Hello,

We build laboratory refrigeration equipment, and our dealers keep asking for an upright, floor-standing freeze dryer with shelves. The users are university and pharmacy labs that dry one small batch a day. We expect to sell 300 a year at a middle price.

A batch is 1 litre of watery sample, spread no deeper than 10 mm. Some users will load small vials instead, up to 1 kg on a shelf. The batch must be dry within 24 hours. Few of these labs have a spare deep freezer, so the machine must also freeze the batch beforehand. Staff want to see the samples on every shelf while they dry. Whatever holds the samples is autoclaved at 121 °C; the rest is wiped with water and mild detergent. Meltwater should run off into a hose of 6 mm bore without anyone lifting a vessel.

The labs bring their own vacuum pump, with a KF 25 hose. It draws up to 5 A. The samples need 10 Pa or less, and the pump must not be started before the machine can keep water vapour away from it. Machine and pump share one 230 V, 50 Hz, 10 A outlet.

The room is at 25 °C and 60% humidity, and the outside should stay free of dew. The machine may take up 600 mm in width, 700 mm in depth and 1.3 m in height, and weigh 70 kg. One person must be able to roll it across a flat floor. It must not tip when pushed with 100 N at bench height, or when somebody leans on an edge of its top with 500 N.

Our works is a sheet-metal and refrigeration shop. We have no press tools for sheet parts, and we can pay for one costly mould, not more.

Regards

## Design

**What the batch asks for**

- One litre at 10 mm needs 0.10 m² of tray.
- Catching 1 kg of vapour in 24 hours takes 2.84 MJ / 86,400 s = 33 W, besides the heat that leaks in.
- Ice at about -42 °C has a vapour pressure of 10 Pa, so the trap must be clearly colder. I aim for -55 °C.
- Every evacuated wall bears 0.101 MPa from outside.

**Design decisions**

1. **The cold trap goes under the chamber.** Side by side, a foamed pot 322 mm across and a chamber 258 mm across take 580 of the 600 mm allowed. That leaves 20 mm for two cabinet walls, the pump port and a valve. One behind the other they fit the depth, but the trap then needs a lid of its own and a duct to the chamber. Stacked, the machine is 1,177 mm high, and vapour falls straight into the trap.

2. **The chamber is a round clear cover without a latch.** A steel box with a flat acrylic door of 250 x 380 mm would need a pane 21 mm thick (0.49 x 0.101 x 250² / t² = 7 MPa), with hinges and a latch. A round acrylic cover manages with 7 mm. Its crown has a radius of 460 mm and buckles in theory at 1.2 x 3,000 x (7/456)² = 0.85 MPa; half of that, for real shapes, is still four atmospheres. At 4 mm the same sum leaves 1.4. Acrylic creeps during a day under vacuum, so the sum has to be redone with its 24-hour modulus before the mould is ordered. A tube with a glued crown would put a glued joint under this load, so the one costly mould is spent here.

3. **The atmosphere closes the seal.** The cover's 28 N makes first contact on a silicone O-ring of 5 mm cord. Under vacuum, π x 124.5² x 0.101 = 4.9 kN presses it down until the rim lands on a steel land 4 mm high, so the squeeze stops at 20%. The land is undercut by 1.2 mm, which keeps the ring in place when the cover is lifted.

4. **Four trays of 200 mm.** Each holds 0.31 litre at 10 mm. Three would hold 0.93 litre, which is too little. They are 304 steel, 0.8 mm thick, for the autoclave. The shelves stand 80 mm apart between two clear uprights, which leaves 58 mm above each tray's rim for fingers, vapour and a view. A 25 mm bar across the top is the handle.

5. **The trap also freezes the batch.** Its bore is 220 mm, so the trays go down into it on a low rack, with the cover as lid. The copper coil is soldered round the outside. Inside, it would leave 0.5 mm a side round a tray and no room for a rack. For drying, a guide tube 120 mm across leads the vapour down to the lowest turns. One batch of ice is then a layer about 15 mm thick over the coil's 115 mm of height, 35 mm clear of the tube.

6. **One compressor and a capillary.** I estimate 105 W at -55 °C, of which 30 W leaks in. The other 75 W would catch 2.3 kg a day. About 40 mm of polyurethane foam covers the coil. The capillary is soldered to the suction line, so that cold gas cools the liquid. Both compressor lines have long level legs, because the compressor rocks on rubber.

7. **Cold and water stay away from the cabinet.** The pot hangs from the deck on an acetal ring 10 mm thick. The ring is in two halves, because its bore is smaller than the coil. Silicone fills the 3 mm joint between flange and worktop, so spills stay outside. The pot's floor falls at 10° to a central drain and the pipe below it at 2°, to a screw valve on the left side. That valve also lets in air after a run.

8. **The pump is switched by the machine.** A KF 25 port with a 16 mm bore sits on the left panel, and a socket for the pump on the rear. A solid-state relay feeds the socket, and the controller is to hold it off until the trap is below -40 °C.

9. **A welded frame with screwed panels.** A 3 mm base, four 25 mm square posts and a 2 mm deck carry the load, so the 1.2 mm panels bear only the fittings and electrics mounted on them. The fan draws air in through the front grille; it leaves at the sides and rear. The touch screen sits in a sloping front, where a standing user can read it.

**How it is made, at 300 a year**

- Panels: turret punched and bent, with one punch for each of the two slot sizes. No press tools.
- Base, deck, worktop, shelves and the front's two cheeks: laser cut and bent, with reliefs at corners and tabs.
- Trays and pot floor: spun over a former, with rounded corners.
- Pot wall and guide tube: cut, rolled, seam welded.
- Flange, port, valve, support ring: turned.
- Coil and refrigerant lines: bent on a CNC bender, at 2.5 diameters or more.
- Cover: injection moulded with 1° of draft, annealed, rim faced flat.
- Foam: poured in a simple split shell round the finished pot.
- Bought: compressor, condenser, fan, screen, relays, power supply, gauge, probes, castors, hoses, seals.

**Order of assembly**

1. Weld the pot, solder on the coil, screw on the acetal halves.
2. Press the nuts into base and deck, weld the frame and coat it with the nuts masked; fit the castors.
3. Hang the pot; bolt in condenser, fan and compressor.
4. Braze the lines, test for leaks, evacuate and charge. Foam only after that, since the foam buries the joints.
5. Fit sensors, pipe insulation and hoses, then the worktop and its sealant.
6. Fit the left panel with port, valve and switch; then front, rear with electrics, and right panel.
7. Put in freezing rack, seal, ring, guide tube, shelves, trays and cover; run empty.

**Check against the brief**

- 1 litre at 10 mm: met, 1.23 litres.
- 1 kg on a shelf: met on the drying shelves, about 30 MPa across the holes at mid-span even with the whole load at the centre; 304 yields at about 210. To be tested on the freezing rack, whose hoops hang free over half their circumference.
- Dry in 24 hours: to be tested. The trap has capacity, but the shelves are unheated and rely on warmth from the room. If that brings in less than the 33 W, they need heaters. For a batch a day, freezing and thaw must fit in too; the thaw's time is still to be worked out.
- Freezing: to be tested. About 0.5 MJ at 75 W is 1.9 hours, if the trays pass on their heat that fast. The lower three levels clear only 38 mm, so taller vials freeze on the top level alone; the labs have to be asked how tall theirs are.
- View of every shelf: met, at a slant over the tray rims.
- Autoclave and cleaning: met for the trays. The rack's acrylic uprights don't stand 121 °C; if labs want to autoclave it too, the uprights must be of steel. The acrylic takes no alcohol or solvent.
- Drain to a 6 mm hose: met; a little water stays in the level last stretch.
- KF 25: met, 40 mm flange and 26.2 mm recess to ISO 2861. 10 Pa: to be tested.
- Pump held off until cold: to be tested. The relay and the trap's probe are there; the controller's setting has to prove itself.
- One 10 A outlet: to be tested. 750/230 + 5 = 8.3 A holds at a power factor of 1; the compressor's motor draws more than that, and more still when it starts. Its data sheet has to show that all but the pump runs on 5 A.
- No dew: missed at the flange, the rest to be tested. The foam's skin should stay near 20 °C; the bare flange round the cover is the weak spot, and misses. At the dew point of 17 °C it would lose 15 x 0.00104 x 72 / 0.082 = 14 W down the pot's wall, more than the room gives it. It needs a heater, which isn't in the model yet.
- Size: met. 540 mm wide with the valve open and the brake pedals turned out, 630 deep over the fuse cap, 1,177 high.
- 70 kg: met, about 62 kg.
- Rolling: four swivel castors, each with a brake and rated at 120 kg; effort to be tested. Without brakes the machine would roll away from someone who leans on it, even on a level floor. A lean on the rear edge takes load off the front wheels, so all four castors have brakes. No toe can press a pedal under the cabinet, so each castor is first turned outward, which brings its pedal 30 mm out at the side.
- Tipping: to be tested. With the rear wheels trailing forward, I estimate the centre of mass 201 mm ahead of them: 608 x 201/750 = 163 N of push, and 608 x 201/97 = 1,260 N down on the rear edge. It is no seat, but somebody will sit there: with the rear castors 50 mm further forward, that edge would bear only 608 x 151/147 = 625 N. Sideways, with the wheels trailing inward, a smaller push tips it: 608 x 158/750 = 128 N. A lean of 500 N on the rear edge puts about 470 N on each rear castor, too much for one rated at 40 kg. At a corner, one castor takes most of the load. It can never bear more than machine and lean together, 608 + 500 = 1,108 N or 113 kg, hence the rating of 120 kg. Whether the 3 mm base stands that load round a single castor is to be tested.
- Tooling: met, one costly mould. Price: not costed; that has to be done before release.

Two more trade-offs: trays slide out towards the rear, unless the rack is turned in its ring or lifted out; and the freezing rack has to be lifted out before drying, or, 7 mm from the cold wall, it is locked in ice until the thaw.

design.py (build123d, millimetres) builds the pieces and their assembly, and ends with product, the parts list, where each made piece names the folder of its shop programs. Its other words: bodies: what moves as one, the first standing still; joins: how the copies of a body hold; joints: a tree, each at 0 in the pose drawn; after: joints that move first; holds_by: the pair that keeps a setting, or hand, or load; loose: taken away before the rest moves; stops: copies that meet at the end of a range; followers: pushed along until they touch; springs: their two ends; cables: drawn only; order: each copy with the way it comes from, and how far; show: about six seconds of the product at work; comes_out: pulls right out; along: threaded on before the wire is fixed; pushed: stays until it is moved on; in_place: wound, tied or threaded where it sits; carries: the load of its use; yearly: how many are made in a year; spec: the ratings, loads, sizes and flows of such a product. Part 1 of 3:

FILE: design.py
"""Upright laboratory freeze dryer: four trays under a clear cover, over a refrigerated trap."""
from math import cos, hypot, radians, sin, tan

from build123d import *


# Cabinet. The trap's axis is x = y = 0; sheet is bent at an inside radius of one thickness.
HALF_W, HALF_D, HEIGHT, BASE_Z, PANEL_TOP = 230, 250, 750, 72, 716
SKIN, PLATE, BASE_T = 1.2, 2, 3  # panels, deck and base
NOSE, SLOPE_ANGLE, BEVEL_DEPTH, BEVEL_ANGLE = 120, 30, 54, 40  # the bevel is one flat facet
SEAM_Y, SEAM, RETURN = -215, 0.6, 36
SKIRT, OVERHANG, MOUTH_HOLE = 32, 0.5, 278
SIDE_SLOT, SIDE_PITCH, SIDE_GRID, SIDE_GRILLE_Z = (32, 3), (38, 6.25), (10, 42), 253
FRONT_SLOT, FRONT_PITCH, FRONT_GRID, FRONT_GRILLE_Z = (42, 5.5), (48, 10.5), (7, 18), 222.5
REAR_GRID, REAR_FOLD, REAR_FOLD_Z = (9, 42), 18, (126, 658)  # the folds stand between the walls of base and deck
SIDE_SCREWS = [(u, z) for u in (-168, 168) for z in (107, 687)]
CHEEK_SCREW_Y, CHEEK_SCREW_Z = -235, (113, 673)
REAR_SCREWS = [(u, z) for u in (-180, 0, 180) for z in (107, 687)]
CLEAR = {3: 3.4, 4: 4.5, 5: 5.5, 6: 6.6, 10: 11}
PANEL_HOLE = 6.5  # lets each panel be set on the welded frame
CLINCH = {4: (5.4, 7.9, 2), 5: (6.4, 8.7, 2), 6: (8.7, 11, 4)}  # shank, body, height
FACE_Y = -HALF_D - NOSE
BEVEL_Y = FACE_Y + BEVEL_DEPTH

# Frame
FRAME_X, FRAME_Y = HALF_W - SKIN, HALF_D - SKIN
BASE_WALL, DECK_WALL, LIP, RELIEF, BASE_LIP_HALF = 50, 76, 25, 2, 182
BUSH_D, BUSH_H = 12, 10
DECK_TOP = HEIGHT - SKIN - BUSH_H
DECK_Z, FLOOR_Z = DECK_TOP - PLATE, BASE_Z + BASE_T
POST, POST_WALL, POST_VENT = 25, 1.2, 4
POSTS = [(x, y) for x in (-210, 210) for y in (-202, 230)]
BUSHES = [(x, y) for x in (-175, 175) for y in (-205, 205)]

# Castors: x, y and the way that the wheel trails
CASTORS = [(-180, -300, -15), (180, -300, -160), (-180, 175, -80), (180, 175, -80)]  # a push of a fifth of its weight at the worktop doesn't tip it
WHEEL_D, WHEEL_W, TRAIL, AXLE_D = 50, 28, 22, 8
PEDAL = (80, 26, 3)  # turned outward, it stands 30 out at the side, where a toe can press it

# Trap
POT_R, POT_T, POT_Z, DISH_H, DISH_FLAT, DISH_ANGLE, DISH_KNUCKLE = 110, 1.5, 525, 30, 15, 10, 8
FLANGE_R, FLANGE_H, REBATE = 136, 17.5, 5
MOUTH_Z = DECK_Z + FLANGE_H
SEAL_R, SEAL_CORD = 124.5, 5  # O-ring 240 x 5, stretched round the flange's land and squeezed 20% under vacuum
LAND_R, LAND_H, LAND_UNDERCUT = 122.5, 4, 1.2  # the undercut keeps the ring down when the cover is lifted
BREAK_R, BREAK_T, BREAK_SPLIT, PACKER_W = (114, 186), 10, 0.5, 12
FLANGE_BOLT_R, FLANGE_TAP, FLANGE_DRILL, DECK_BOLT_R, BOLT_ANGLES = 124, 7.2, 8.5, 175, (15, 75, 135)
STUB_Z, STUB_D, STUB_WALL, STUB_PLAY = 700, 19, 1.5, 0.3
BOSS_L, BOSS_HEAD, BOSS_NECK, BOSS_ANGLES = 55, 16, 12, (270, 0)  # the thin neck keeps the cold from the sensors
SENSOR_THREAD, SENSOR_TAP, SENSOR_NIPPLE, GAUGE_SIZE, FEEDTHROUGH_SIZE = (10, 1), 12, 10, (30, 70), (16, 35)
PIPE_X, PIPE_END_Z, PIPE_BEND = -177, 580, 30
DRAIN_D, DRAIN_BEND, DRAIN_FALL, DRAIN_END_X, DRAIN_LEVEL_X, HOSE_GRIP = 10, 25, 2, -100, -175, 18
DISH_Z = POT_Z - DISH_H
JACKET_R, JACKET_Z, JACKET_CORNER = 161, 452, 30  # 40 of foam over the coil: its skin stays at 20 C in a room of 25 C
GUIDE_R, GUIDE_L, GUIDE_T, GUIDE_LIP = 60, 205, 0.8, 10  # leads the vapour to the foot of the cold wall, and leaves 4.8 litres for ice

# Refrigeration. Tubes are (outside, wall); each line enters its sockets from the rear.
# The coil is fed at the bottom and drawn from the top, so that no liquid drains to the compressor.
COIL, SUCTION, DISCHARGE, CAPILLARY = (9.52, 0.75), (7.94, 0.75), (6, 0.75), (2, 0.7)
COIL_Z, COIL_PITCH, COIL_TURNS, TAIL_BEND, TAIL_END_Y, SOCKET = 540, 20, 5.75, 25, 153, 10
TAIL_LEAD, INLET_LEAD = 15, 40
TAIL_X = -TAIL_LEAD - TAIL_BEND
COIL_R = POT_R + POT_T + COIL[0] / 2
COIL_TOP = COIL_Z + COIL_PITCH * COIL_TURNS
PROBE_ANGLE, PROBE_ARC = 60, 10
PROBE_Z = COIL_TOP - COIL_PITCH * (0.5 + (90 - PROBE_ANGLE) / 360)  # between the top two turns
COMPRESSOR_Y, COMPRESSOR_FEET, GROMMET_H, GROMMET_SEAT = -100, (203, 122), 24, 16
SUCTION_PORT, DISCHARGE_PORT = (TAIL_X, COMPRESSOR_Y + 100, 220), (75, COMPRESSOR_Y + 95, 160)
CONDENSER_Y, CONDENSER_SIZE, CONDENSER_FEET, FAN_Z, FAN_HOLES, FAN_NUT = -315, (260, 80, 245), (280, 62), 205, 190, 6
CONDENSER_IN, CONDENSER_OUT, DRIER_D, DRIER_L = (155, -275, 290), (155, -275, 127), 19, 100
LINE_BEND, SUCTION_Y, DISCHARGE_Y = 30, 210, 50
CAPILLARY_R, CAPILLARY_TURNS, CAPILLARY_PITCH, CAPILLARY_Y = 25, 8.25, 2.5, 10
CAPILLARY_IN, BUSH_BORE = 30, 2.1  # each end stands well past its braze
SLEEVE_BORE, SUCTION_LAG, DRAIN_LAG, STUB_LAG = 10, 19, 13, 9  # walls of the pipe insulation
SPACER_H, CLIP_T, CLIP_W, CLIP_REACH = 40, 2, 12, 18

# Cover, rack and trays
COVER_R, COVER_H, COVER_DRAFT, COVER_SHOULDER, COVER_DOME, RIM_R, RIM_H = 125, 423, 1, 18, 460, 129, 4  # one tapered, seamless moulding
COVER_WALL = 7  # heavy for a moulding, so that the crown bears four atmospheres before it buckles
RING_R, RING_H, RING_OPEN_R, RING_FLOOR, RING_SPIGOT = 116, 13.5, GUIDE_R + 0.5, 2, 5
RING_LEAD_IN, RING_HOLE, RING_HOLE_AT = (4.5, 8), 6, (55, 55)  # the hole passes the sample probe
RACK_Z = MOUTH_Z + RING_H
TRAY_R, TRAY_H, TRAY_T, TRAY_CORNER = 100, 20, 0.8, 2
LEVELS, LEVEL_PITCH, FIRST_LEVEL, SPARE_LEVELS = 4, 80, 16, (25, 57, 114, 147, 204, 228, 285)
SHELF_R, SHELF_T, TAB_W, TAB_H, TRAY_PLAY, FOOT_R = 98, 1.5, 22, 9, 0.5, 112
SHELF_HOLE, SHELF_HOLE_R, SHELF_HOLES = 44, 62, 6
LEGS, LEG_W, LEG_R, LEG_H = 6, 16, 108.5, RING_H - RING_FLOOR  # the rack stands on these, on a bench or centred in the ring
RACK_HALF, UPRIGHT_W, UPRIGHT_T, BLOCK, SCREW_SPAN, BAR_Z, BAR_TAP, BAR_DRILL = 102, 25, 5, 8, 14, 366, 8.5, 10.5
SHELF_Z = [FIRST_LEVEL + LEVEL_PITCH * i for i in range(LEVELS)]
BLOCK_Z = [z - BLOCK / 2 for z in (0, *SHELF_Z)]
SAMPLE_PROBE = (3, 30)

# The freezing rack holds the trays in the trap, under the cover, and is kept there between runs; its top hoop is the grip
HOOP_R, HOOP_Z, STAVE_W, STAVE_ANGLES, STAVE_LIFT = (90, 103), (0, 40, 80, 120, 205), 16, (45, 135, 225), 0.5
FREEZER_Z = DISH_Z + (HOOP_R[1] - DISH_FLAT) * tan(radians(DISH_ANGLE))

# Vacuum port and valve: z runs outward from the left panel
PORT_Z, PORT_FLANGE, PORT_NECK, PORT_L, PORT_BOLT_R, ROSE_T = 527, 80, 28, 30, 26, 3
KF_D, KF_RECESS, KF_DEPTH, KF_EDGE, KF_ANGLE = 40, 26.2, 2.5, 3, 15  # KF 25, ISO 2861
PORT_BORE, PORT_BARB = 16, 22
VALVE_Z, VALVE_FLANGE, KNOB_D, KNOB_T, HUB_D, HUB_L, NECK_L = 420, 50, 46, 6, 17, 11, 27
NECK_D = 14
SEAT_Z, SEAT_BORE, CHAMBER_D, CHAMBER_END = 11, 5, 8.5, 25.5
STEM_THREAD, STEM_TAP, KNOB_GAP, VALVE_TURNS = (10, 1), 10, 1, 5
BODY_THREAD, BODY_THREAD_L, BODY_L, BODY_FLATS, BODY_COLLAR = (16, 1.5), 14, 36, 14, 1.5  # the flats key it in the panel
SEAT_DISC, STEM_CUP = (7, 2), (6.8, 1.6)  # the disc is squeezed 20% when the cup's rim lands on the seat
GLAND_Z, GLAND_BORE, GLAND_CORD, GLAND_W = 20, 6, 1.5, 2  # an O-ring keeps water from the thread
OUTLET_Z, SPOUT_ANGLE, SPOUT_SEAT, SPOUT_D, SPOUT_L = 15, 205, 4.8, 7, 22  # tail for a 6 mm hose, rearward and down, behind the knob

# Controls
SWITCH_AT, SWITCH_BEZEL, SWITCH_HOLE, ROCKER_SWING = (102, 645), (26, 32), (22.2, 28.2), 24
POLES, POLE_POCKET, ROCKER_WELL, ROCKER_PIN = (-5.5, 5.5), (8, 20, 18), (19, 25, 7), (3, 20.6)
ROCKER_HEELS = ((12, -3), (-12, -0.5))  # they land on ledges in the housing, on and off
PLUNGER_D, PLUNGER_L, BARREL_D, BARREL_L, SWITCH_PLAY = 3, 7.5, 5.2, 10.5, 0.2
SPRING_WIRE, SPRING_COILS, SPRING_FREE, SPRING_FITTED = 0.4, 10, 11, 8.5
BLADE, BLADE_NOTCH, BLADE_TILT, FULCRUM_DEPTH, CONTACT_D, CONTACT_ARM = (6, 19, 0.8), (1, 1.4), 12, 14, 2, 8.5
BLADE_EAR, EAR_GAP = (2, 0.8, 5.5), 7.5  # the rocker's barrel forces a sticking blade over by its ears
SCREEN_DOWN, BEZEL, BEZEL_T, WINDOW, WINDOW_UP = 112, (204, 132), 4, (158, 92), 6
SCREEN_HOLE, SCREEN_DEPTH, STRAP_W, STRAP_SCREW = (192, 120), 32, 40, 60
GASKET_T, GASKET_GAP = 3, 2  # foam under the bezel, squeezed by a third when the strap is screwed home
STRAP_BACK = SCREEN_DEPTH - GASKET_GAP + PLATE

# On the rear panel, seen from behind
INLET_AT, INLET_HOLE, INLET_SCREW = (-150, 630), (27.5, 31.5), 18
OUTLET_AT, OUTLET_HOLE, OUTLET_SCREW = (-85, 630), (32, 24.5), 20
FUSE_AT, FUSE_HOLE = (-85, 585), 12.5
SUPPLY_AT, SUPPLY_SCREW = (-120, 480), 27.5
RELAYS_AT, RELAY_SCREW = [(90, 470), (150, 470)], 24
MAINS_BLOCKS_AT, MAINS_BLOCK_SCREW = [(-35, 500), (-35, 580)], 25  # live, neutral
BOARD_AT, BOARD, BOARD_T, BOARD_HOLES, STANDOFF_H = (120, 600), (110, 80), 1.6, (100, 70), 10
TERMINALS = {"supply": (-30, -32), "screen": (-6, -32), "relays": (26, -32), "gauge": (-28, 32), "trap": (0, 32), "sample": (28, 32)}

# Earth studs. The first is the inlet's alone; each lead has a lug of its own, and the lugs of a stud fan out.
REAR_EARTHS = [(-165, 590), (-160, 555), (-125, 550)]
BASE_EARTH, LEFT_EARTH, RIGHT_EARTH, FRONT_EARTH, TOP_EARTH = (120, 215), (65, 640), (120, 600), (-120, 420), (0, 212)
STUD_LUGS, LUG_FAN = (1, 3, 3, 2, 2, 1, 1, 1), (0, 60, -60)
STUD_L, STUD_FOOT, LUG_D, LUG_T, LUG_L, LEAD_HOLE = 8, 1, 9, 0.8, 15, 12  # the stud's flange is as wide as the lugs that it bears
LEAD_AT = (TOP_EARTH[0], TOP_EARTH[1] - LUG_L)

ON = (Align.CENTER, Align.CENTER, Align.MIN)
UNDER = (Align.CENTER, Align.CENTER, Align.MAX)
CUT = Mode.SUBTRACT
FLIP = Rot(0, 180, 0)
# Outer faces of the cabinet: x to the right, y up, z outward
LEFT = Plane((-HALF_W, 0, 0), (0, -1, 0), (-1, 0, 0)).location
RIGHT = Plane((HALF_W, 0, 0), (0, 1, 0), (1, 0, 0)).location
REAR = Plane((0, HALF_D, 0), (-1, 0, 0), (0, 1, 0)).location
FACE = Plane((0, FACE_Y, 0), (1, 0, 0), (0, -1, 0)).location
SLOPE = Pos(0, -HALF_D, PANEL_TOP) * Rot(90 - SLOPE_ANGLE, 0, 0)
SCREEN = SLOPE * Pos(0, -SCREEN_DOWN)
BEZEL_SEAT = SCREEN * Pos(0, 0, GASKET_GAP)

SIDE_FIXINGS = [wall * Pos(at) for wall in (LEFT, RIGHT) for at in SIDE_SCREWS]
CHEEK_FIXINGS = [wall * Pos(way * CHEEK_SCREW_Y, z) for wall, way in ((LEFT, -1), (RIGHT, 1)) for z in CHEEK_SCREW_Z]
FIXINGS = SIDE_FIXINGS + CHEEK_FIXINGS + [REAR * Pos(at) for at in REAR_SCREWS]
FLANGE_BOLTS = [Rot(0, 0, a + half) * Pos(FLANGE_BOLT_R, 0) for half in (0, 180) for a in BOLT_ANGLES]
DECK_BOLTS = [Rot(0, 0, a + half) * Pos(DECK_BOLT_R, 0) for half in (0, 180) for a in BOLT_ANGLES]
PORT_BOLTS = [Rot(0, 0, 90 + 120 * i) * Pos(PORT_BOLT_R, 0) for i in range(3)]


def corners(size, centre=(0, 0)):
    return [(centre[0] + i * size[0] / 2, centre[1] + j * size[1] / 2) for i in (-1, 1) for j in (-1, 1)]


COMPRESSOR_BOLTS = corners(COMPRESSOR_FEET, (0, COMPRESSOR_Y))
CONDENSER_BOLTS = corners(CONDENSER_FEET, (0, CONDENSER_Y))
INLET_BOLTS = [(at[0] + way * u, at[1]) for at, u in ((INLET_AT, INLET_SCREW), (OUTLET_AT, OUTLET_SCREW)) for way in (-1, 1)]
SUPPLY_BOLTS = [(SUPPLY_AT[0] + way * SUPPLY_SCREW, SUPPLY_AT[1]) for way in (-1, 1)]
RELAY_BOLTS = [(u, z + way * RELAY_SCREW) for u, z in RELAYS_AT for way in (-1, 1)]
MAINS_BLOCK_BOLTS = [(u, z + way * MAINS_BLOCK_SCREW) for u, z in MAINS_BLOCKS_AT for way in (-1, 1)]
GEAR_STUDS = RELAY_BOLTS + MAINS_BLOCK_BOLTS
CAPILLARY_COIL = (CONDENSER_OUT[0] - CAPILLARY_R, CAPILLARY_Y, CONDENSER_OUT[2])
CLIP_Z = FLOOR_Z + SPACER_H
CLIPS = [Pos(CONDENSER_OUT[0], CONDENSER_OUT[1] - SOCKET + DRIER_L / 2, CLIP_Z), Pos(*CAPILLARY_COIL[:2], CLIP_Z) * Rot(0, 0, 45) * Pos(CAPILLARY_R, 0)]
CLIP_BOLTS = [tuple((at * Pos(CLIP_REACH, 0)).position)[:2] for at in CLIPS]


def bent(points, t):
    """Section of a sheet that lies to the left of its outer line."""
    outer = [Vector(p) for p in points]
    lefts = [Vector(0, 0, 1).cross(b - a).normalized() for a, b in zip(outer, outer[1:])]
    inner = [p + (m + n) * t / (1 + m.dot(n)) for p, m, n in zip(outer, lefts[:1] + lefts, lefts + lefts[-1:])]
    with BuildSketch() as section:
        Polygon(*outer, *inner[::-1], align=None)
        for line, radius in ((inner, t), (outer, 2 * t)):
            fillet([section.vertices().sort_by_distance(p)[0] for p in line[1:-1]], radius)
    return section.sketch


def grille(slot, pitch, grid, z, wall=Location()):
    """The slots of a grille about x = 0, y = z of that wall."""
    with BuildPart() as opening:
        with BuildSketch():
            SlotOverall(*slot)
        extrude(amount=2 * SKIN, both=True)
    return [wall * Pos(0, z) * at * opening.part for at in GridLocations(*pitch, *grid).local_locations]


def turned(profile):
    """A round piece from its (r, z) outline."""
    with BuildPart() as piece:
        with BuildSketch(Plane.XZ):
            Polygon(*profile, align=None)
        revolve(axis=Axis.Z)
    return piece.part


def ring(outside, bore, length):
    with BuildPart() as piece:
        Cylinder(outside / 2, length, align=ON)
        Hole(bore / 2)
    return piece.part


def tube(path, d, wall=None):
    with BuildPart() as piece:
        with BuildSketch(Plane(path @ 0, z_dir=path % 0)):
            Circle(d / 2)
            if wall:
                Circle(d / 2 - wall, mode=CUT)
        sweep(path=path)
    return piece.part


def run(points, radius):
    with BuildLine() as path:
        FilletPolyline(*points, radius=radius)
    return path.wire()


def slope_z(y, inset=0):
    """Height of the sloping face at y, or of the plane that lies inset behind it."""
    return PANEL_TOP + (y + HALF_D) / tan(radians(SLOPE_ANGLE)) - inset / sin(radians(SLOPE_ANGLE))


# ---------------------------------------------------------------- frame and panels

def make_base():
    side, rear, front = FRAME_X - 2 * BASE_T - RELIEF, FRAME_Y - 2 * BASE_T - RELIEF, FACE_Y + 4
    shoulder, heel, toe = BEVEL_Y + 6, BEVEL_Y - 7, front + 2 * BASE_T + RELIEF
    with BuildPart() as base:
        with BuildSketch(Plane.XZ.offset(-rear)):
            add(bent([(-FRAME_X, BASE_WALL), (-FRAME_X, 0), (FRAME_X, 0), (FRAME_X, BASE_WALL)], BASE_T))
        extrude(amount=rear - shoulder)
        with BuildSketch(Plane.YZ):
            add(bent([(0, 0), (FRAME_Y, 0), (FRAME_Y, BASE_WALL)], BASE_T))
        extrude(amount=side, both=True)
        with BuildSketch(Plane.YZ):
            add(bent([(front, LIP), (front, 0), (0, 0)], BASE_T))
        extrude(amount=BASE_LIP_HALF, both=True)
        with BuildSketch():
            half = [(side - (heel - toe) * tan(radians(BEVEL_ANGLE)), toe), (side, heel), (side, shoulder)]
            Polygon(*half, *[(-x, y) for x, y in half[::-1]], align=None)
        extrude(amount=BASE_T)
        for places, d in (([c[:2] for c in CASTORS], CLEAR[10]), (COMPRESSOR_BOLTS, CLINCH[6][0]), (CONDENSER_BOLTS, CLINCH[5][0]), (POSTS, POST_VENT), (CLIP_BOLTS, CLEAR[4])):
            with Locations(*places):
                Hole(d / 2)
        with Locations(*[Pos(0, 0, -BASE_Z) * at for at in FIXINGS]):
            Cylinder(CLINCH[5][0] / 2, 10, mode=CUT)
    return base.part


def make_deck():
    with BuildPart() as deck:
        with BuildSketch(Plane.XZ):
            add(bent([(FRAME_X, -DECK_WALL), (FRAME_X, 0), (-FRAME_X, 0), (-FRAME_X, -DECK_WALL)], PLATE))
        extrude(amount=FRAME_Y - 2 * PLATE - RELIEF, both=True)
        with BuildSketch(Plane.YZ):
            add(bent([(FRAME_Y, -DECK_WALL), (FRAME_Y, 0), (-FRAME_Y, 0), (-FRAME_Y, -LIP)], PLATE))
        extrude(amount=FRAME_X - 2 * PLATE - RELIEF, both=True)
        Hole(MOUTH_HOLE / 2)
        for places, d in ((DECK_BOLTS, CLINCH[5][0]), (BUSHES, CLEAR[5]), ([LEAD_AT], LEAD_HOLE)):
            with Locations(*places):
                Hole(d / 2)
        with Locations(*[Pos(0, 0, -DECK_TOP) * at for at in FIXINGS]):
            Cylinder(CLINCH[5][0] / 2, 10, mode=CUT)
    return deck.part


def make_post():
    with BuildPart() as post:
        with BuildSketch():
            RectangleRounded(POST, POST, 2 * POST_WALL)
            RectangleRounded(POST - 2 * POST_WALL, POST - 2 * POST_WALL, POST_WALL, mode=CUT)
        extrude(amount=DECK_Z - FLOOR_Z)
    return post.part


def make_worktop():
    x, y, inset, gap = HALF_W + OVERHANG, HALF_D + OVERHANG, 2 * SKIN, 0.2
    with BuildPart() as top:
        with BuildSketch(Plane.XZ):
            add(bent([(x, -SKIRT), (x, 0), (-x, 0), (-x, -SKIRT)], SKIN))
        extrude(amount=y - inset - gap, both=True)
        with BuildSketch(Plane.YZ):
            add(bent([(y, -SKIRT), (y, 0), (-y, 0), (-y, -SKIRT)], SKIN))
        extrude(amount=x - inset - gap, both=True)
        with Locations((0, 0, -SKIRT)):  # below the bends the skirts run on and close the corners
            with GridLocations(0, 2 * y - SKIN, 1, 2):
                Box(2 * x, SKIN, SKIRT - inset - gap, align=ON)
            with GridLocations(2 * x - SKIN, 0, 2, 1):
                Box(SKIN, 2 * (y - SKIN - gap), SKIRT - inset - gap, align=ON)
        Hole(MOUTH_HOLE / 2)
    return top.part


def side_panel(rearward):
    """rearward: the way along the panel's x in which its return flange lies."""
    with BuildPart() as panel:
        with BuildSketch(Plane.XZ.offset(-PANEL_TOP)):
            add(bent([(rearward * HALF_D, -RETURN), (rearward * HALF_D, 0), (rearward * (SEAM_Y + SEAM), 0)][::rearward], SKIN))
        extrude(amount=PANEL_TOP - BASE_Z, dir=(0, -1, 0))
        with Locations(*SIDE_SCREWS):
            Hole(PANEL_HOLE / 2)
    return panel.part


def make_left_panel():
    with BuildPart() as panel:
        add(side_panel(-1))
        with BuildSketch():
            with Locations(SWITCH_AT):
                Rectangle(*SWITCH_HOLE)
            with Locations((0, VALVE_Z)):
                Rectangle(BODY_FLATS + 0.4, BODY_THREAD[0] + 0.4)
            with Locations((0, PORT_Z)):
                Circle(PORT_NECK / 2 + 1)
                with Locations(*PORT_BOLTS):
                    Circle(CLINCH[4][0] / 2)
        extrude(amount=-SKIN, mode=CUT)
    return panel.part - grille(SIDE_SLOT, SIDE_PITCH, SIDE_GRID, SIDE_GRILLE_Z)


def make_right_panel():
    return side_panel(1) - grille(SIDE_SLOT, SIDE_PITCH, SIDE_GRID, SIDE_GRILLE_Z)


def make_rear_panel():
    x, (low, high) = HALF_W - RETURN - SEAM, REAR_FOLD_Z
    with BuildPart() as panel:
        with BuildSketch(Plane.XZ.offset(-high)):
            add(bent([(x, -REAR_FOLD), (x, 0), (-x, 0), (-x, -REAR_FOLD)], SKIN))
        extrude(amount=high - low, dir=(0, -1, 0))
        with Locations((0, (BASE_Z + PANEL_TOP) / 2)):
            Box(2 * (x - 2 * SKIN), PANEL_TOP - BASE_Z, SKIN, align=UNDER)
        with BuildSketch():
            for places, d in ((REAR_SCREWS, PANEL_HOLE), (INLET_BOLTS + SUPPLY_BOLTS, CLEAR[3]), (GEAR_STUDS, 4), (corners(BOARD_HOLES, BOARD_AT), 4.2), ([FUSE_AT], FUSE_HOLE)):
                with Locations(*places):
                    Circle(d / 2)
            for at, size in ((INLET_AT, INLET_HOLE), (OUTLET_AT, OUTLET_HOLE)):
                with Locations(at):
                    Rectangle(*size)
        extrude(amount=-SKIN, mode=CUT)
    return panel.part - grille(SIDE_SLOT, SIDE_PITCH, REAR_GRID, SIDE_GRILLE_Z)


FACE_HALF = HALF_W - (BEVEL_DEPTH - SKIN) * tan(radians(BEVEL_ANGLE))  # where the cheeks meet the back of the front


def make_front():
    length, corner = NOSE / sin(radians(SLOPE_ANGLE)), (NOSE - BEVEL_DEPTH) / sin(radians(SLOPE_ANGLE))
    with BuildPart() as front:
        with BuildSketch(Plane.YZ):
            add(bent([(-HALF_D, PANEL_TOP), (FACE_Y, slope_z(FACE_Y)), (FACE_Y, BASE_Z)], SKIN))
        extrude(amount=FACE_HALF, both=True)
        with BuildSketch(Plane(SLOPE)):  # the sloping face widens over the cheeks
            half = [(FACE_HALF, SKIN - length), (HALF_W, -corner - SKIN), (HALF_W, 0)]
            Polygon(*half, *[(-x, y) for x, y in half[::-1]], align=None)
        extrude(amount=-SKIN)
        with Locations(SCREEN):
            Box(*SCREEN_HOLE, 4 * SKIN, mode=CUT)
    return front.part - grille(FRONT_SLOT, FRONT_PITCH, FRONT_GRID, FRONT_GRILLE_Z, FACE)


def make_right_cheek():
    toe, heel = (FACE_HALF, FACE_Y + SKIN), (HALF_W, BEVEL_Y)
    bevel = Plane((*toe, 0), (sin(radians(BEVEL_ANGLE)), cos(radians(BEVEL_ANGLE)), 0), (cos(radians(BEVEL_ANGLE)), -sin(radians(BEVEL_ANGLE)), 0))
    width = hypot(heel[0] - toe[0], heel[1] - toe[1])
    with BuildPart() as cheek:
        with BuildSketch(Plane.XY.offset(BASE_Z)):
            add(bent([toe, heel, (HALF_W, SEAM_Y)], SKIN))
        extrude(amount=PANEL_TOP - BASE_Z)
        split(bisect_by=Plane(SLOPE).offset(-SKIN), keep=Keep.BOTTOM)
        with BuildSketch(bevel):  # the bevel's top edge is cut square to the sheet
            low, high = (0, slope_z(toe[1], SKIN)), (width, slope_z(heel[1], SKIN))
            Polygon(low, high, (0, high[1]), align=None)
        extrude(amount=-2 * SKIN, mode=CUT)
        with Locations(*CHEEK_FIXINGS):
            Cylinder(PANEL_HOLE / 2, 10, mode=CUT)
    return cheek.part


def make_left_cheek():
    return mirror(make_right_cheek(), Plane.YZ)


def make_screen_strap():
    x, back = SCREEN_HOLE[0] / 2 + 2 * PLATE, -STRAP_BACK
    with BuildPart() as strap:
        with BuildSketch(Plane.XZ):
            add(bent([(-x, -SKIN), (-x, back), (x, back), (x, -SKIN)], PLATE))
        extrude(amount=STRAP_W / 2, both=True)
        with GridLocations(2 * STRAP_SCREW, 0, 2, 1):
            Hole(CLEAR[4] / 2)
    return strap.part


# ---------------------------------------------------------------- trap and refrigeration

LEDGE = FLANGE_H - LAND_H
FLANGE_OUTSIDE = [(LAND_R - 0.3, FLANGE_H), (LAND_R, FLANGE_H - 0.3), (LAND_R - LAND_UNDERCUT, LEDGE), (FLANGE_R - 0.3, LEDGE), (FLANGE_R, LEDGE - 0.3), (FLANGE_R, 0)]
FLANGE_INSIDE = [(POT_R + POT_T + 0.2, 0), (POT_R + POT_T + 0.2, REBATE), (POT_R, REBATE), (POT_R, FLANGE_H - 1), (POT_R + 1, FLANGE_H)]


def make_trap_flange():
    with BuildPart() as flange:
        add(turned(FLANGE_OUTSIDE + FLANGE_INSIDE))
        with Locations(*FLANGE_BOLTS):
            add(tapped_hole(4, 3.3, FLANGE_TAP, FLANGE_DRILL), rotation=(180, 0, 0), mode=CUT)
    return flange.part


def tapped_hole(d, core, thread, depth):
    return turned([(0, 0), (0, -depth - 0.3 * core), (core / 2, -depth), (core / 2, -thread), (d / 2, -thread), (d / 2, 0)])


WALL_H = DECK_Z + REBATE - POT_Z
WALL_HOLES = {180: STUB_D + STUB_PLAY, **{angle: BOSS_NECK + STUB_PLAY for angle in BOSS_ANGLES}}


def radial(angle, r, z):
    """A place about the z axis whose own z points outward."""
    return Rot(0, 0, angle) * Pos(r, 0, z) * Rot(0, 90, 0)


def make_trap_wall():
    with BuildPart() as wall:
        Cylinder(POT_R + POT_T, WALL_H, align=ON)
        Hole(POT_R)
        for angle, d in WALL_HOLES.items():
            with Locations(radial(angle, POT_R, STUB_Z - POT_Z)):
                Cylinder(d / 2, 10, mode=CUT)
    return wall.part


def dish_line():
    """The inside of the trap's floor, which falls to the drain."""
    cone = (POT_R, (POT_R - DISH_FLAT) * tan(radians(DISH_ANGLE)))
    return run([((DRAIN_D + STUB_PLAY) / 2, 0), (DISH_FLAT, 0), cone, (POT_R, DISH_H)], DISH_KNUCKLE)


def tray_line():
    return run([(0, 0), (TRAY_R - TRAY_T, 0), (TRAY_R - TRAY_T, TRAY_H - TRAY_T)], TRAY_CORNER)


def spun(inside, t):
    with BuildPart() as piece:
        with BuildSketch(Plane.XZ):
            with BuildLine():
                add(inside)
                offset(amount=t, side=Side.RIGHT)
            make_face()
        revolve(axis=Axis.Z)
    return piece.part


def make_trap_floor():
    return spun(dish_line(), POT_T)


def on_drain(x):
    """A point of the drain, which falls all the way to the valve."""
    return (x, 0, VALVE_Z + (x - DRAIN_LEVEL_X) * tan(radians(DRAIN_FALL)))


DRAIN_RUN = [(0, 0, DISH_Z), on_drain(0), on_drain(DRAIN_END_X)]


def make_drain_stub():
    return tube(run(DRAIN_RUN, DRAIN_BEND), DRAIN_D, STUB_WALL)


STUB_R = POT_R - 0.5
PIPE_RUN = [(-STUB_R, 0, STUB_Z), (PIPE_X, 0, STUB_Z), (PIPE_X, 0, PIPE_END_Z)]


def make_vacuum_pipe():
    return tube(run(PIPE_RUN, PIPE_BEND), STUB_D, STUB_WALL)


BOSS_OUTSIDE = [(BOSS_NECK / 2, 0), (BOSS_NECK / 2, BOSS_L - BOSS_HEAD), (STUB_D / 2, BOSS_L - BOSS_HEAD), (STUB_D / 2, BOSS_L)]
BOSSES = [radial(angle, STUB_R, STUB_Z) for angle in BOSS_ANGLES]


def boss_form():
    return turned([(0, 0), *BOSS_OUTSIDE, (0, BOSS_L)])


def make_sensor_boss():
    d, pitch = SENSOR_THREAD
    with BuildPart() as boss:
        add(boss_form())
        with Locations((0, 0, BOSS_L)):
            CounterBoreHole((d - pitch) / 2, d / 2, SENSOR_TAP)
    return boss.part


def make_thermal_break():
    with BuildPart() as half:
        with BuildSketch():
            Circle(BREAK_R[1])
            Circle(BREAK_R[0], mode=CUT)
            split(bisect_by=Plane.ZX.offset(BREAK_SPLIT / 2))
        extrude(amount=BREAK_T)
        for places, d in ((FLANGE_BOLTS, CLEAR[4]), (DECK_BOLTS, CLEAR[5])):
            with Locations(*places):
                Hole(d / 2)
    return half.part


def make_mouth_packer():  # carries the worktop's edge, and backs the sealant
    return ring(MOUTH_HOLE + 2 * PACKER_W, MOUTH_HOLE, BUSH_H)


def make_mouth_sealant():  # fills the joint round the flange flush with the worktop, so that spills stay outside
    return ring(MOUTH_HOLE, 2 * FLANGE_R, HEIGHT - DECK_Z)


def make_guide_tube():
    return ring(2 * GUIDE_R, 2 * (GUIDE_R - GUIDE_T), GUIDE_L)


def make_guide_lip():
    return ring(2 * (GUIDE_R + GUIDE_LIP), 2 * GUIDE_R + STUB_PLAY, SKIN)


COIL_IN, COIL_OUT = (-COIL_R, INLET_LEAD, COIL_Z), (TAIL_X, TAIL_END_Y, COIL_TOP)


def windings(size, radius, pitch, turns, place):
    """The quarter turns of a right-hand coil of tube about the z of place, from its x on."""
    with BuildPart() as quarter:
        with BuildLine():
            Helix(pitch, pitch / 4, radius)
        with BuildSketch(Plane.XZ), Locations((radius, 0)):
            Circle(size[0] / 2)
            Circle(size[0] / 2 - size[1], mode=CUT)
        sweep(is_frenet=True)
    return [place * Pos(0, 0, pitch * i / 4) * Rot(0, 0, 90 * i) * quarter.part for i in range(round(4 * turns))]


def coil_tails():
    return [Edge.make_line(COIL_IN, (-COIL_R, 0, COIL_Z)), run([COIL_OUT, (TAIL_X, COIL_R, COIL_TOP), (0, COIL_R, COIL_TOP)], TAIL_BEND)]


def make_evaporator():
    inlet, outlet = [tube(tail, *COIL) for tail in coil_tails()]
    return inlet.fuse(outlet, *windings(COIL, COIL_R, COIL_PITCH, COIL_TURNS, Pos(0, 0, COIL_Z) * Rot(0, 0, 180)), glue=True, tol=0.001)


def socketed(port, depth=SOCKET):
    return (port[0], port[1] - depth, port[2])


def beside(points, dx):
    return [(x + dx, y, z) for x, y, z in points]


# The long level legs let the compressor rock on its grommets.
SUCTION_RUN = [socketed(COIL_OUT), (TAIL_X, SUCTION_Y, COIL_TOP), (TAIL_X, SUCTION_Y, SUCTION_PORT[2]), socketed(SUCTION_PORT)]
DISCHARGE_RUN = [socketed(DISCHARGE_PORT), (DISCHARGE_PORT[0], DISCHARGE_Y, DISCHARGE_PORT[2]), (DISCHARGE_PORT[0], DISCHARGE_Y, CONDENSER_IN[2]),
                 (CONDENSER_IN[0], DISCHARGE_Y, CONDENSER_IN[2]), socketed(CONDENSER_IN)]


def make_suction_line():
    return tube(run(SUCTION_RUN, LINE_BEND), *SUCTION)


def make_discharge_line():
    return tube(run(DISCHARGE_RUN, LINE_BEND), *DISCHARGE)


# From its coil the capillary runs along the suction line, whose gas cools the liquid, and then down inside the jacket.
DRIER_OUT = (CONDENSER_OUT[0], CONDENSER_OUT[1] + DRIER_L - SOCKET, CONDENSER_OUT[2])
CAPILLARY_X = TAIL_X - (SUCTION[0] + CAPILLARY[0]) / 2
RISER_Y, CAPILLARY_TOP = CAPILLARY_Y + CAPILLARY_R, DRIER_OUT[2] + CAPILLARY_TURNS * CAPILLARY_PITCH
CAPILLARY_RUN = [(CAPILLARY_COIL[0], RISER_Y, CAPILLARY_TOP), (CAPILLARY_X, RISER_Y, CAPILLARY_TOP), (CAPILLARY_X, RISER_Y, SUCTION_PORT[2]),
                 *beside(SUCTION_RUN[2:0:-1], CAPILLARY_X - TAIL_X), (CAPILLARY_X, TAIL_END_Y - SOCKET, COIL_TOP),
                 socketed(COIL_IN, -LINE_BEND), socketed(COIL_IN, CAPILLARY_IN)]


def make_capillary():  # 2.6 m of 0.6 bore pass the 3 to 4 kg/h that the compressor draws at -55 to -50 C
    lead_in = tube(Edge.make_line(socketed(DRIER_OUT, CAPILLARY_IN), (DRIER_OUT[0], CAPILLARY_Y, DRIER_OUT[2])), *CAPILLARY)
    coil = windings(CAPILLARY, CAPILLARY_R, CAPILLARY_PITCH, CAPILLARY_TURNS, Pos(CAPILLARY_COIL))
    return lead_in.fuse(*coil, tube(run(CAPILLARY_RUN, LINE_BEND), *CAPILLARY), glue=True, tol=0.001)


def make_capillary_bush():
    return ring(SUCTION[0], BUSH_BORE, SOCKET)


JACKET_TOP = DECK_Z - BREAK_T


def jacket_form():
    with BuildPart() as form:
        with BuildSketch(Plane.XZ) as half:
            Polygon((0, JACKET_Z), (JACKET_R, JACKET_Z + JACKET_R * tan(radians(DISH_ANGLE))), (JACKET_R, JACKET_TOP), (0, JACKET_TOP), align=None)
            fillet(half.vertices().sort_by(Axis.Y)[1], JACKET_CORNER)
        revolve(axis=Axis.Z)
    return form.part


def trap_form():
    """All that the foam is poured round."""
    wall, band, floor = POT_R + POT_T, COIL_R + COIL[0] / 2 + 0.5, DISH_Z - POT_T
    low, high = COIL_Z - COIL[0] / 2 - 0.5, COIL_TOP + COIL[0] / 2 + 0.5  # the coil is taken as a plain band
    pot = turned([(0, floor), (DISH_FLAT, floor), (wall, floor + (wall - DISH_FLAT) * tan(radians(DISH_ANGLE))),
                  (wall, low), (band, low), (band, high), (wall, high), (wall, JACKET_TOP), (0, JACKET_TOP)])
    return pot + [*[at * boss_form() for at in BOSSES], *[tube(tail, COIL[0]) for tail in coil_tails()],
                  *[Pos(0, 0, JACKET_TOP) * at * Cylinder(6, 5, align=UNDER) for at in FLANGE_BOLTS],
                  tube(run(PIPE_RUN, PIPE_BEND), STUB_D), tube(run(DRAIN_RUN, DRAIN_BEND), DRAIN_D),
                  tube(run(SUCTION_RUN, LINE_BEND), SUCTION[0]), tube(run(CAPILLARY_RUN, LINE_BEND), CAPILLARY[0] + 0.08)]


def make_foam_jacket():  # rigid closed-cell polyurethane of 40 g a litre, poured after the leak test
    return jacket_form() - trap_form()


# ---------------------------------------------------------------- port and valve

def barb(d, tip, root):
    """Outline of a hose tail from its root to its tip; the hose is 1 narrower than it."""
    return [(d / 2, root), (d / 2, tip + 5), (d / 2 + 0.5, tip + 5), (d / 2 + 0.5, tip + 4), (d / 2 - 0.5, tip)]


KF_BACK = PORT_L - KF_EDGE
PORT_OUTSIDE = [(KF_D / 2, PORT_L), (KF_D / 2, KF_BACK), (PORT_NECK / 2, KF_BACK - (KF_D - PORT_NECK) / 2 * tan(radians(KF_ANGLE))),
                (PORT_NECK / 2, -2), *barb(STUB_D, -PORT_BARB, -2)]
PORT_INSIDE = [(PORT_BORE / 2, -PORT_BARB), (PORT_BORE / 2, 4), (12, 8), (12, PORT_L - KF_DEPTH), (KF_RECESS / 2, PORT_L - KF_DEPTH), (KF_RECESS / 2, PORT_L)]


def make_vacuum_port():
    return turned(PORT_OUTSIDE + PORT_INSIDE)


def make_port_flange():
    with BuildPart() as flange:
        Cylinder(PORT_FLANGE / 2, ROSE_T, align=ON)
        Hole((PORT_NECK + STUB_PLAY) / 2)
        with Locations(*PORT_BOLTS):
            Hole(CLEAR[4] / 2)
    return flange.part


HUB_END, CORE_R = NECK_L + HUB_L, (STEM_THREAD[0] - STEM_THREAD[1]) / 2
BODY_FRONT = [(HUB_D / 2, HUB_END), (HUB_D / 2, NECK_L), (NECK_D / 2, NECK_L), (NECK_D / 2, ROSE_T),
              (VALVE_FLANGE / 2 - 0.5, ROSE_T), (VALVE_FLANGE / 2, ROSE_T - 0.5), (VALVE_FLANGE / 2, 0)]
BODY_RELIEF = (BODY_THREAD[0] / 2 - 1.1, -BODY_COLLAR - 2.5)  # radius, and where the thread starts
BODY_BACK = [(BODY_THREAD[0] / 2, 1 - BODY_THREAD_L), (BODY_THREAD[0] / 2 - 1, -BODY_THREAD_L), *barb(DRAIN_D, -BODY_L, -BODY_THREAD_L)]
BODY_CHAMBER = [(CORE_R, CHAMBER_END + 0.7), (CHAMBER_D / 2, CHAMBER_END), (CHAMBER_D / 2, SEAT_Z)]
SPOUT, SPOUT_SOCKET = radial(SPOUT_ANGLE, SPOUT_SEAT, OUTLET_Z), SPOUT_D + 0.1


def make_valve_body():
    (relief, start), outer, inner = BODY_RELIEF, BODY_THREAD[0] / 2, STEM_THREAD[0] / 2
    with BuildPart() as body:
        add(turned([*BODY_FRONT, (outer, 0), (outer, -BODY_COLLAR), (relief, -BODY_COLLAR), (relief, start), (outer, start), *BODY_BACK,
                    (SEAT_BORE / 2, -BODY_L), (SEAT_BORE / 2, SEAT_Z), *BODY_CHAMBER[::-1], (CORE_R, HUB_END - STEM_TAP), (inner, HUB_END - STEM_TAP), (inner, HUB_END)]))
        with GridLocations(BODY_FLATS + 4, 0, 2, 1):
            Box(4, BODY_THREAD[0], BODY_THREAD_L, align=UNDER, mode=CUT)
        with Locations(SPOUT):
            Cylinder(SEAT_BORE / 2, 2 * SPOUT_SEAT, mode=CUT)
            add(turned([(0, -0.3 * SPOUT_SOCKET), (SPOUT_SOCKET / 2, 0), (SPOUT_SOCKET / 2, NECK_D), (0, NECK_D)]), mode=CUT)
    return body.part


SPOUT_OUTSIDE = barb(SPOUT_D, -SPOUT_L, 0)


def make_valve_spout():
    return turned([*SPOUT_OUTSIDE, (SEAT_BORE / 2, -SPOUT_L), (SEAT_BORE / 2, 0)])


KNOB_Z = HUB_END + KNOB_GAP
STEM_THREAD_Z, STEM_R = (HUB_END - STEM_TAP + 1, KNOB_Z - 2), CHAMBER_D / 2 - 0.05
STEM_GLAND = (GLAND_Z - GLAND_W / 2, GLAND_Z + GLAND_W / 2)
STEM_KNOB = [(KNOB_D / 2 - 1, KNOB_Z + KNOB_T), (KNOB_D / 2, KNOB_Z + KNOB_T - 1), (KNOB_D / 2, KNOB_Z + 1), (KNOB_D / 2 - 1, KNOB_Z)]


def make_valve_stem():
    (low, high), thread, (near, far), groove = STEM_THREAD_Z, STEM_THREAD[0] / 2, STEM_GLAND, GLAND_BORE / 2
    cup, floor = STEM_CUP[0] / 2, SEAT_Z + STEM_CUP[1]
    return turned([(0, KNOB_Z + KNOB_T), *STEM_KNOB, (STEM_R, KNOB_Z), (STEM_R, high), (thread, high), (thread, low + 0.8), (STEM_R, low),
                   (STEM_R, far), (groove, far), (groove, near), (STEM_R, near), (STEM_R, SEAT_Z), (cup, SEAT_Z), (cup, floor), (0, floor)])


def make_valve_seal():
    with BuildPart() as disc:
        Cylinder(SEAT_DISC[0] / 2, SEAT_DISC[1], align=UNDER)
    return disc.part


# ---------------------------------------------------------------- cover, rack and trays

def cover_form(inset=0):
    """The solid within the cover's outer face, or within the face that lies inset behind it."""
    lean, dome = tan(radians(COVER_DRAFT)), COVER_DOME - inset
    with BuildPart() as form:
        with BuildSketch(Plane.XZ) as half:
            Polygon((0, 0), (COVER_R - inset, 0), (COVER_R - inset - COVER_H * lean, COVER_H), (0, COVER_H), align=None)
            with BuildSketch(mode=Mode.INTERSECT):
                with Locations((0, COVER_H - COVER_DOME)):
                    Circle(dome)
            fillet(half.vertices().sort_by(Axis.Y)[-2], COVER_SHOULDER - inset)
            if not inset:
                Polygon((0, 0), (RIM_R, 0), (RIM_R - 0.5, RIM_H), (0, RIM_H), align=None)
                fillet([v for v in half.vertices() if abs(v.Y - RIM_H) < 0.01], 1.5)
        revolve(axis=Axis.Z)
    return form.part


def make_cover():
    with BuildPart() as cover:
        add(cover_form())
        add(cover_form(COVER_WALL), mode=CUT)
    return cover.part


RING_OUTSIDE = [(RING_R - 0.5, RING_H), (RING_R, RING_H - 0.5), (RING_R, 0), (POT_R - 0.4, 0), (POT_R - 0.4, 1 - RING_SPIGOT), (POT_R - 1.4, -RING_SPIGOT)]
RING_INSIDE = [(RING_OPEN_R, -RING_SPIGOT), (RING_OPEN_R, RING_FLOOR), (POT_R, RING_FLOOR), (POT_R, RING_H - RING_LEAD_IN[1]), (POT_R + RING_LEAD_IN[0], RING_H)]


def make_support_ring():
    with BuildPart() as support:
        add(turned(RING_OUTSIDE + RING_INSIDE))
        with Locations(RING_HOLE_AT):
            Hole(RING_HOLE / 2)
    return support.part


def make_rack_foot():
    root = LEG_R - 2 * SHELF_T - RELIEF
    with BuildPart() as leg:
        with BuildSketch(Plane.XZ):
            add(bent([(LEG_R, -LEG_H), (LEG_R, SHELF_T), (root, SHELF_T)], SHELF_T))
        extrude(amount=LEG_W / 2, both=True)
    with BuildPart() as foot:
        with BuildSketch():
            Circle(FOOT_R)
            with GridLocations(2 * FOOT_R, 0, 2, 1):
                Rectangle(2 * (FOOT_R - RACK_HALF), UPRIGHT_W + 1, mode=CUT)
            with PolarLocations(SHELF_HOLE_R, SHELF_HOLES, 30), Locations((0, 0)):
                Circle(SHELF_HOLE / 2, mode=CUT)
            Circle(SHELF_HOLE / 2, mode=CUT)
            with PolarLocations(FOOT_R, LEGS, 30):
                Rectangle(2 * (FOOT_R - root), LEG_W + 2 * RELIEF, mode=CUT)
        extrude(amount=SHELF_T)
        with PolarLocations(0, LEGS, 30):
            add(leg.part)
    return foot.part


def make_shelf():
    tab = -TRAY_R - TRAY_PLAY - SHELF_T
    with BuildPart() as shelf:
        with BuildSketch():
            Circle(SHELF_R)
            Rectangle(2 * RACK_HALF, UPRIGHT_W)
            with PolarLocations(SHELF_HOLE_R, SHELF_HOLES, 30):
                Circle(SHELF_HOLE / 2, mode=CUT)
            Circle(SHELF_HOLE / 2, mode=CUT)
        extrude(amount=SHELF_T)
        with BuildSketch(Plane.YZ):  # the tab stops the tray
            add(bent([(tab, TAB_H), (tab, 0), (5 - SHELF_R, 0)], SHELF_T))
        extrude(amount=TAB_W / 2, both=True)
    return shelf.part


BLOCK_HOLES = [(y, z) for z in (*BLOCK_Z, BAR_Z) for y in (-SCREW_SPAN / 2, SCREW_SPAN / 2)]
SPARE_HOLES = [(y, BLOCK_Z[1] + z) for z in SPARE_LEVELS for y in (-SCREW_SPAN / 2, SCREW_SPAN / 2)]


def make_upright():
    with BuildPart() as upright:
        with BuildSketch():
            with Locations((0, BAR_Z)):
                Circle(UPRIGHT_W / 2)
                Rectangle(UPRIGHT_W, BAR_Z + BLOCK + 1.5, align=(Align.CENTER, Align.MAX))
        extrude(amount=UPRIGHT_T)
        with Locations(*BLOCK_HOLES, *SPARE_HOLES):
            Hole(CLEAR[3] / 2)
    return upright.part


def make_shelf_block():
    with BuildPart() as block:
        Box(UPRIGHT_W, BLOCK, BLOCK, align=UNDER)
        with GridLocations(SCREW_SPAN, 0, 2, 1):
            Hole(3 / 2)
    return block.part

def make_crossbar():
    with BuildPart() as bar:
        Cylinder(UPRIGHT_W / 2, 2 * RACK_HALF)
        with Locations(Pos(0, 0, RACK_HALF), FLIP * Pos(0, 0, RACK_HALF)), GridLocations(SCREW_SPAN, 0, 2, 1):
            add(tapped_hole(3, 2.5, BAR_TAP, BAR_DRILL), mode=CUT)
    return bar.part


def make_tray():
    return spun(tray_line(), TRAY_T)


STAVES = [radial(angle, RACK_HALF, STAVE_LIFT) for angle in STAVE_ANGLES]


def make_freezing_hoop():
    with BuildPart() as hoop:
        with BuildSketch():
            Circle(HOOP_R[1])
            Circle(HOOP_R[0], mode=CUT)
            with Locations(*[Rot(0, 0, angle) * Pos(RACK_HALF + SKIN, 0) for angle in STAVE_ANGLES]):
                Rectangle(2 * SKIN, STAVE_W + 0.2, mode=CUT)
        extrude(amount=SKIN)
    return hoop.part


def make_freezing_stave():  # two flank the trays and the third stops them
    with BuildPart() as stave:
        Box(HOOP_Z[-1] + SKIN - STAVE_LIFT, STAVE_W, SKIN, align=(Align.MAX, Align.CENTER, Align.MIN))
    return stave.part


def make_control_board():
    with BuildPart() as board:
        Box(*BOARD, BOARD_T, align=ON)
        with Locations(*corners(BOARD_HOLES)):
            Hole(3.2 / 2)
    return board.part


# ---------------------------------------------------------------- bought units

def make_castor_stem():
    return turned([(0, 20), (5, 20), (5, 0), (18, 0), (18, -6), (0, -6)])


AXLE = Pos(TRAIL, 0, WHEEL_D / 2 - BASE_Z) * Rot(90, 0, 0)


def make_castor_fork():
    hub, inside = WHEEL_D / 2 - BASE_Z, WHEEL_W / 2 + 1
    with BuildPart() as fork:
        with Locations((0, 0, -6)):
            Cylinder(21, 10, align=UNDER)
        with Locations((0, 0, -15)):  # brake pedal, released
            Box(*PEDAL, align=(Align.MIN, Align.CENTER, Align.MAX))
        with BuildSketch(Plane.XZ.offset(inside), Plane.XZ.offset(-inside - 2)):
            Polygon((-16, -15), (TRAIL - 7, hub - 5.5), (TRAIL + 9, hub), (TRAIL + 5, -26), (16, -15), align=None)
            with Locations((TRAIL, hub)):
                Circle(9)
        extrude(amount=2)
        with Locations(AXLE):
            Cylinder(AXLE_D / 2, 2 * inside)
            with Locations((0, 0, inside + 3), (0, 0, -inside - 3)):
                Cylinder(5, 2)
    return fork.part


def make_castor_wheel():
    with BuildPart() as wheel:
        Cylinder(WHEEL_D / 2, WHEEL_W)
        fillet(wheel.edges().filter_by(GeomType.CIRCLE), 4)
        with BuildSketch(Plane.XY.offset(WHEEL_W / 2 - 2), Plane.XY.offset(-WHEEL_W / 2)):
            Circle(17)
            Circle(8, mode=CUT)
        extrude(amount=2, mode=CUT)
        Hole(AXLE_D / 2 + 0.1)
    return wheel.part


# Each pole of the mains switch has a sprung plunger that slides over the fulcrum of its contact blade and tips it
BARRELS = [Pos(x, 0) * Rot(-ROCKER_SWING / 2, 0, 0) for x in POLES]
FULCRUMS = [Pos(x, 0, -FULCRUM_DEPTH) for x in POLES]
PLUNGER_REACH = (FULCRUM_DEPTH * cos(radians(BLADE_TILT)) - BLADE[2] - PLUNGER_D / 2) / cos(radians(BLADE_TILT + ROCKER_SWING / 2)) + PLUNGER_D / 2
PLUNGERS = [at * Pos(0, 0, PLUNGER_L - PLUNGER_REACH) for at in BARRELS]


def make_switch():
    with BuildPart() as switch:
        Box(*SWITCH_BEZEL, 2.5, align=ON)
        chamfer(switch.edges().group_by(Axis.Z)[-1], 1)
        Box(SWITCH_HOLE[0] - 0.4, SWITCH_HOLE[1] - 0.4, 20, align=UNDER)
        with BuildSketch(Plane.YZ):  # snap wings
            y = SWITCH_HOLE[1] / 2
            Polygon((-y - 0.6, -SKIN), (1 - y, -12), (y - 1, -12), (y + 0.6, -SKIN), align=None)
        extrude(amount=4, both=True)
        Box(*ROCKER_WELL[:2], 2 * ROCKER_WELL[2], mode=CUT)
        Cylinder((ROCKER_PIN[0] + SWITCH_PLAY) / 2, SWITCH_HOLE[0], rotation=(0, 90, 0), mode=CUT)
        for way, angle, heel in zip((1, -1), (0, ROCKER_SWING), ROCKER_HEELS):
            with Locations((0, way * (ROCKER_WELL[1] + POLE_POCKET[1]) / 4, Vector(heel).rotate(Axis.Z, angle).Y)):
                Box(ROCKER_WELL[0], (ROCKER_WELL[1] - POLE_POCKET[1]) / 2, ROCKER_WELL[2], align=UNDER)
        with Locations(*[(x, 0) for x in POLES]):
            Box(*POLE_POCKET, align=UNDER, mode=CUT)
        rise = POLE_POCKET[2] - FULCRUM_DEPTH
        with BuildSketch(*[at * Plane.YZ.location for at in FULCRUMS]):
            Polygon((0, 0), (-1, -rise), (1, -rise), align=None)
        extrude(amount=BLADE[0] / 2, both=True)
        with Locations(*FULCRUMS):
            with GridLocations(BLADE[0] - BLADE_NOTCH[0] + SWITCH_PLAY, 0, 2, 1):  # horns in the blade's notches
                Box(BLADE_NOTCH[0] - SWITCH_PLAY, 0.8, rise)
            with Locations(*[Rot(way * BLADE_TILT, 0, 0) * Pos(0, -way * CONTACT_ARM) for way in (1, -1)]):  # the contact, and the open blade's rest
                Cylinder(CONTACT_D / 2, 3, align=UNDER)
        with Locations(*[(x, y, -20) for x in POLES for y in (0, -CONTACT_ARM)]):
            Box(6.3, 0.8, 8, align=UNDER)
    return switch.part


def make_rocker():
    with BuildPart() as rocker:
        with BuildSketch(Plane.YZ):
            Polygon(ROCKER_HEELS[1], (0, -3), ROCKER_HEELS[0], (12, 3), (0, 4.5), (-12, 10), align=None)
            Circle(12.3, mode=Mode.INTERSECT)
        extrude(amount=9.2, both=True)
        Cylinder(ROCKER_PIN[0] / 2, ROCKER_PIN[1], rotation=(0, 90, 0))
        with Locations(*BARRELS):
            Cylinder(BARREL_D / 2, BARREL_L, align=UNDER)
        with Locations(*PLUNGERS), Locations((0, 0, SPRING_FITTED)):
            Cylinder((PLUNGER_D + SWITCH_PLAY) / 2, SPRING_FITTED + PLUNGER_L, align=UNDER, mode=CUT)
    return rocker.part


def make_switch_plunger():
    with BuildPart() as plunger:
        Cylinder(PLUNGER_D / 2, PLUNGER_L - PLUNGER_D / 2, align=UNDER)
        with Locations((0, 0, PLUNGER_D / 2 - PLUNGER_L)):
            Sphere(PLUNGER_D / 2, arc_size2=0, align=UNDER)
    return plunger.part
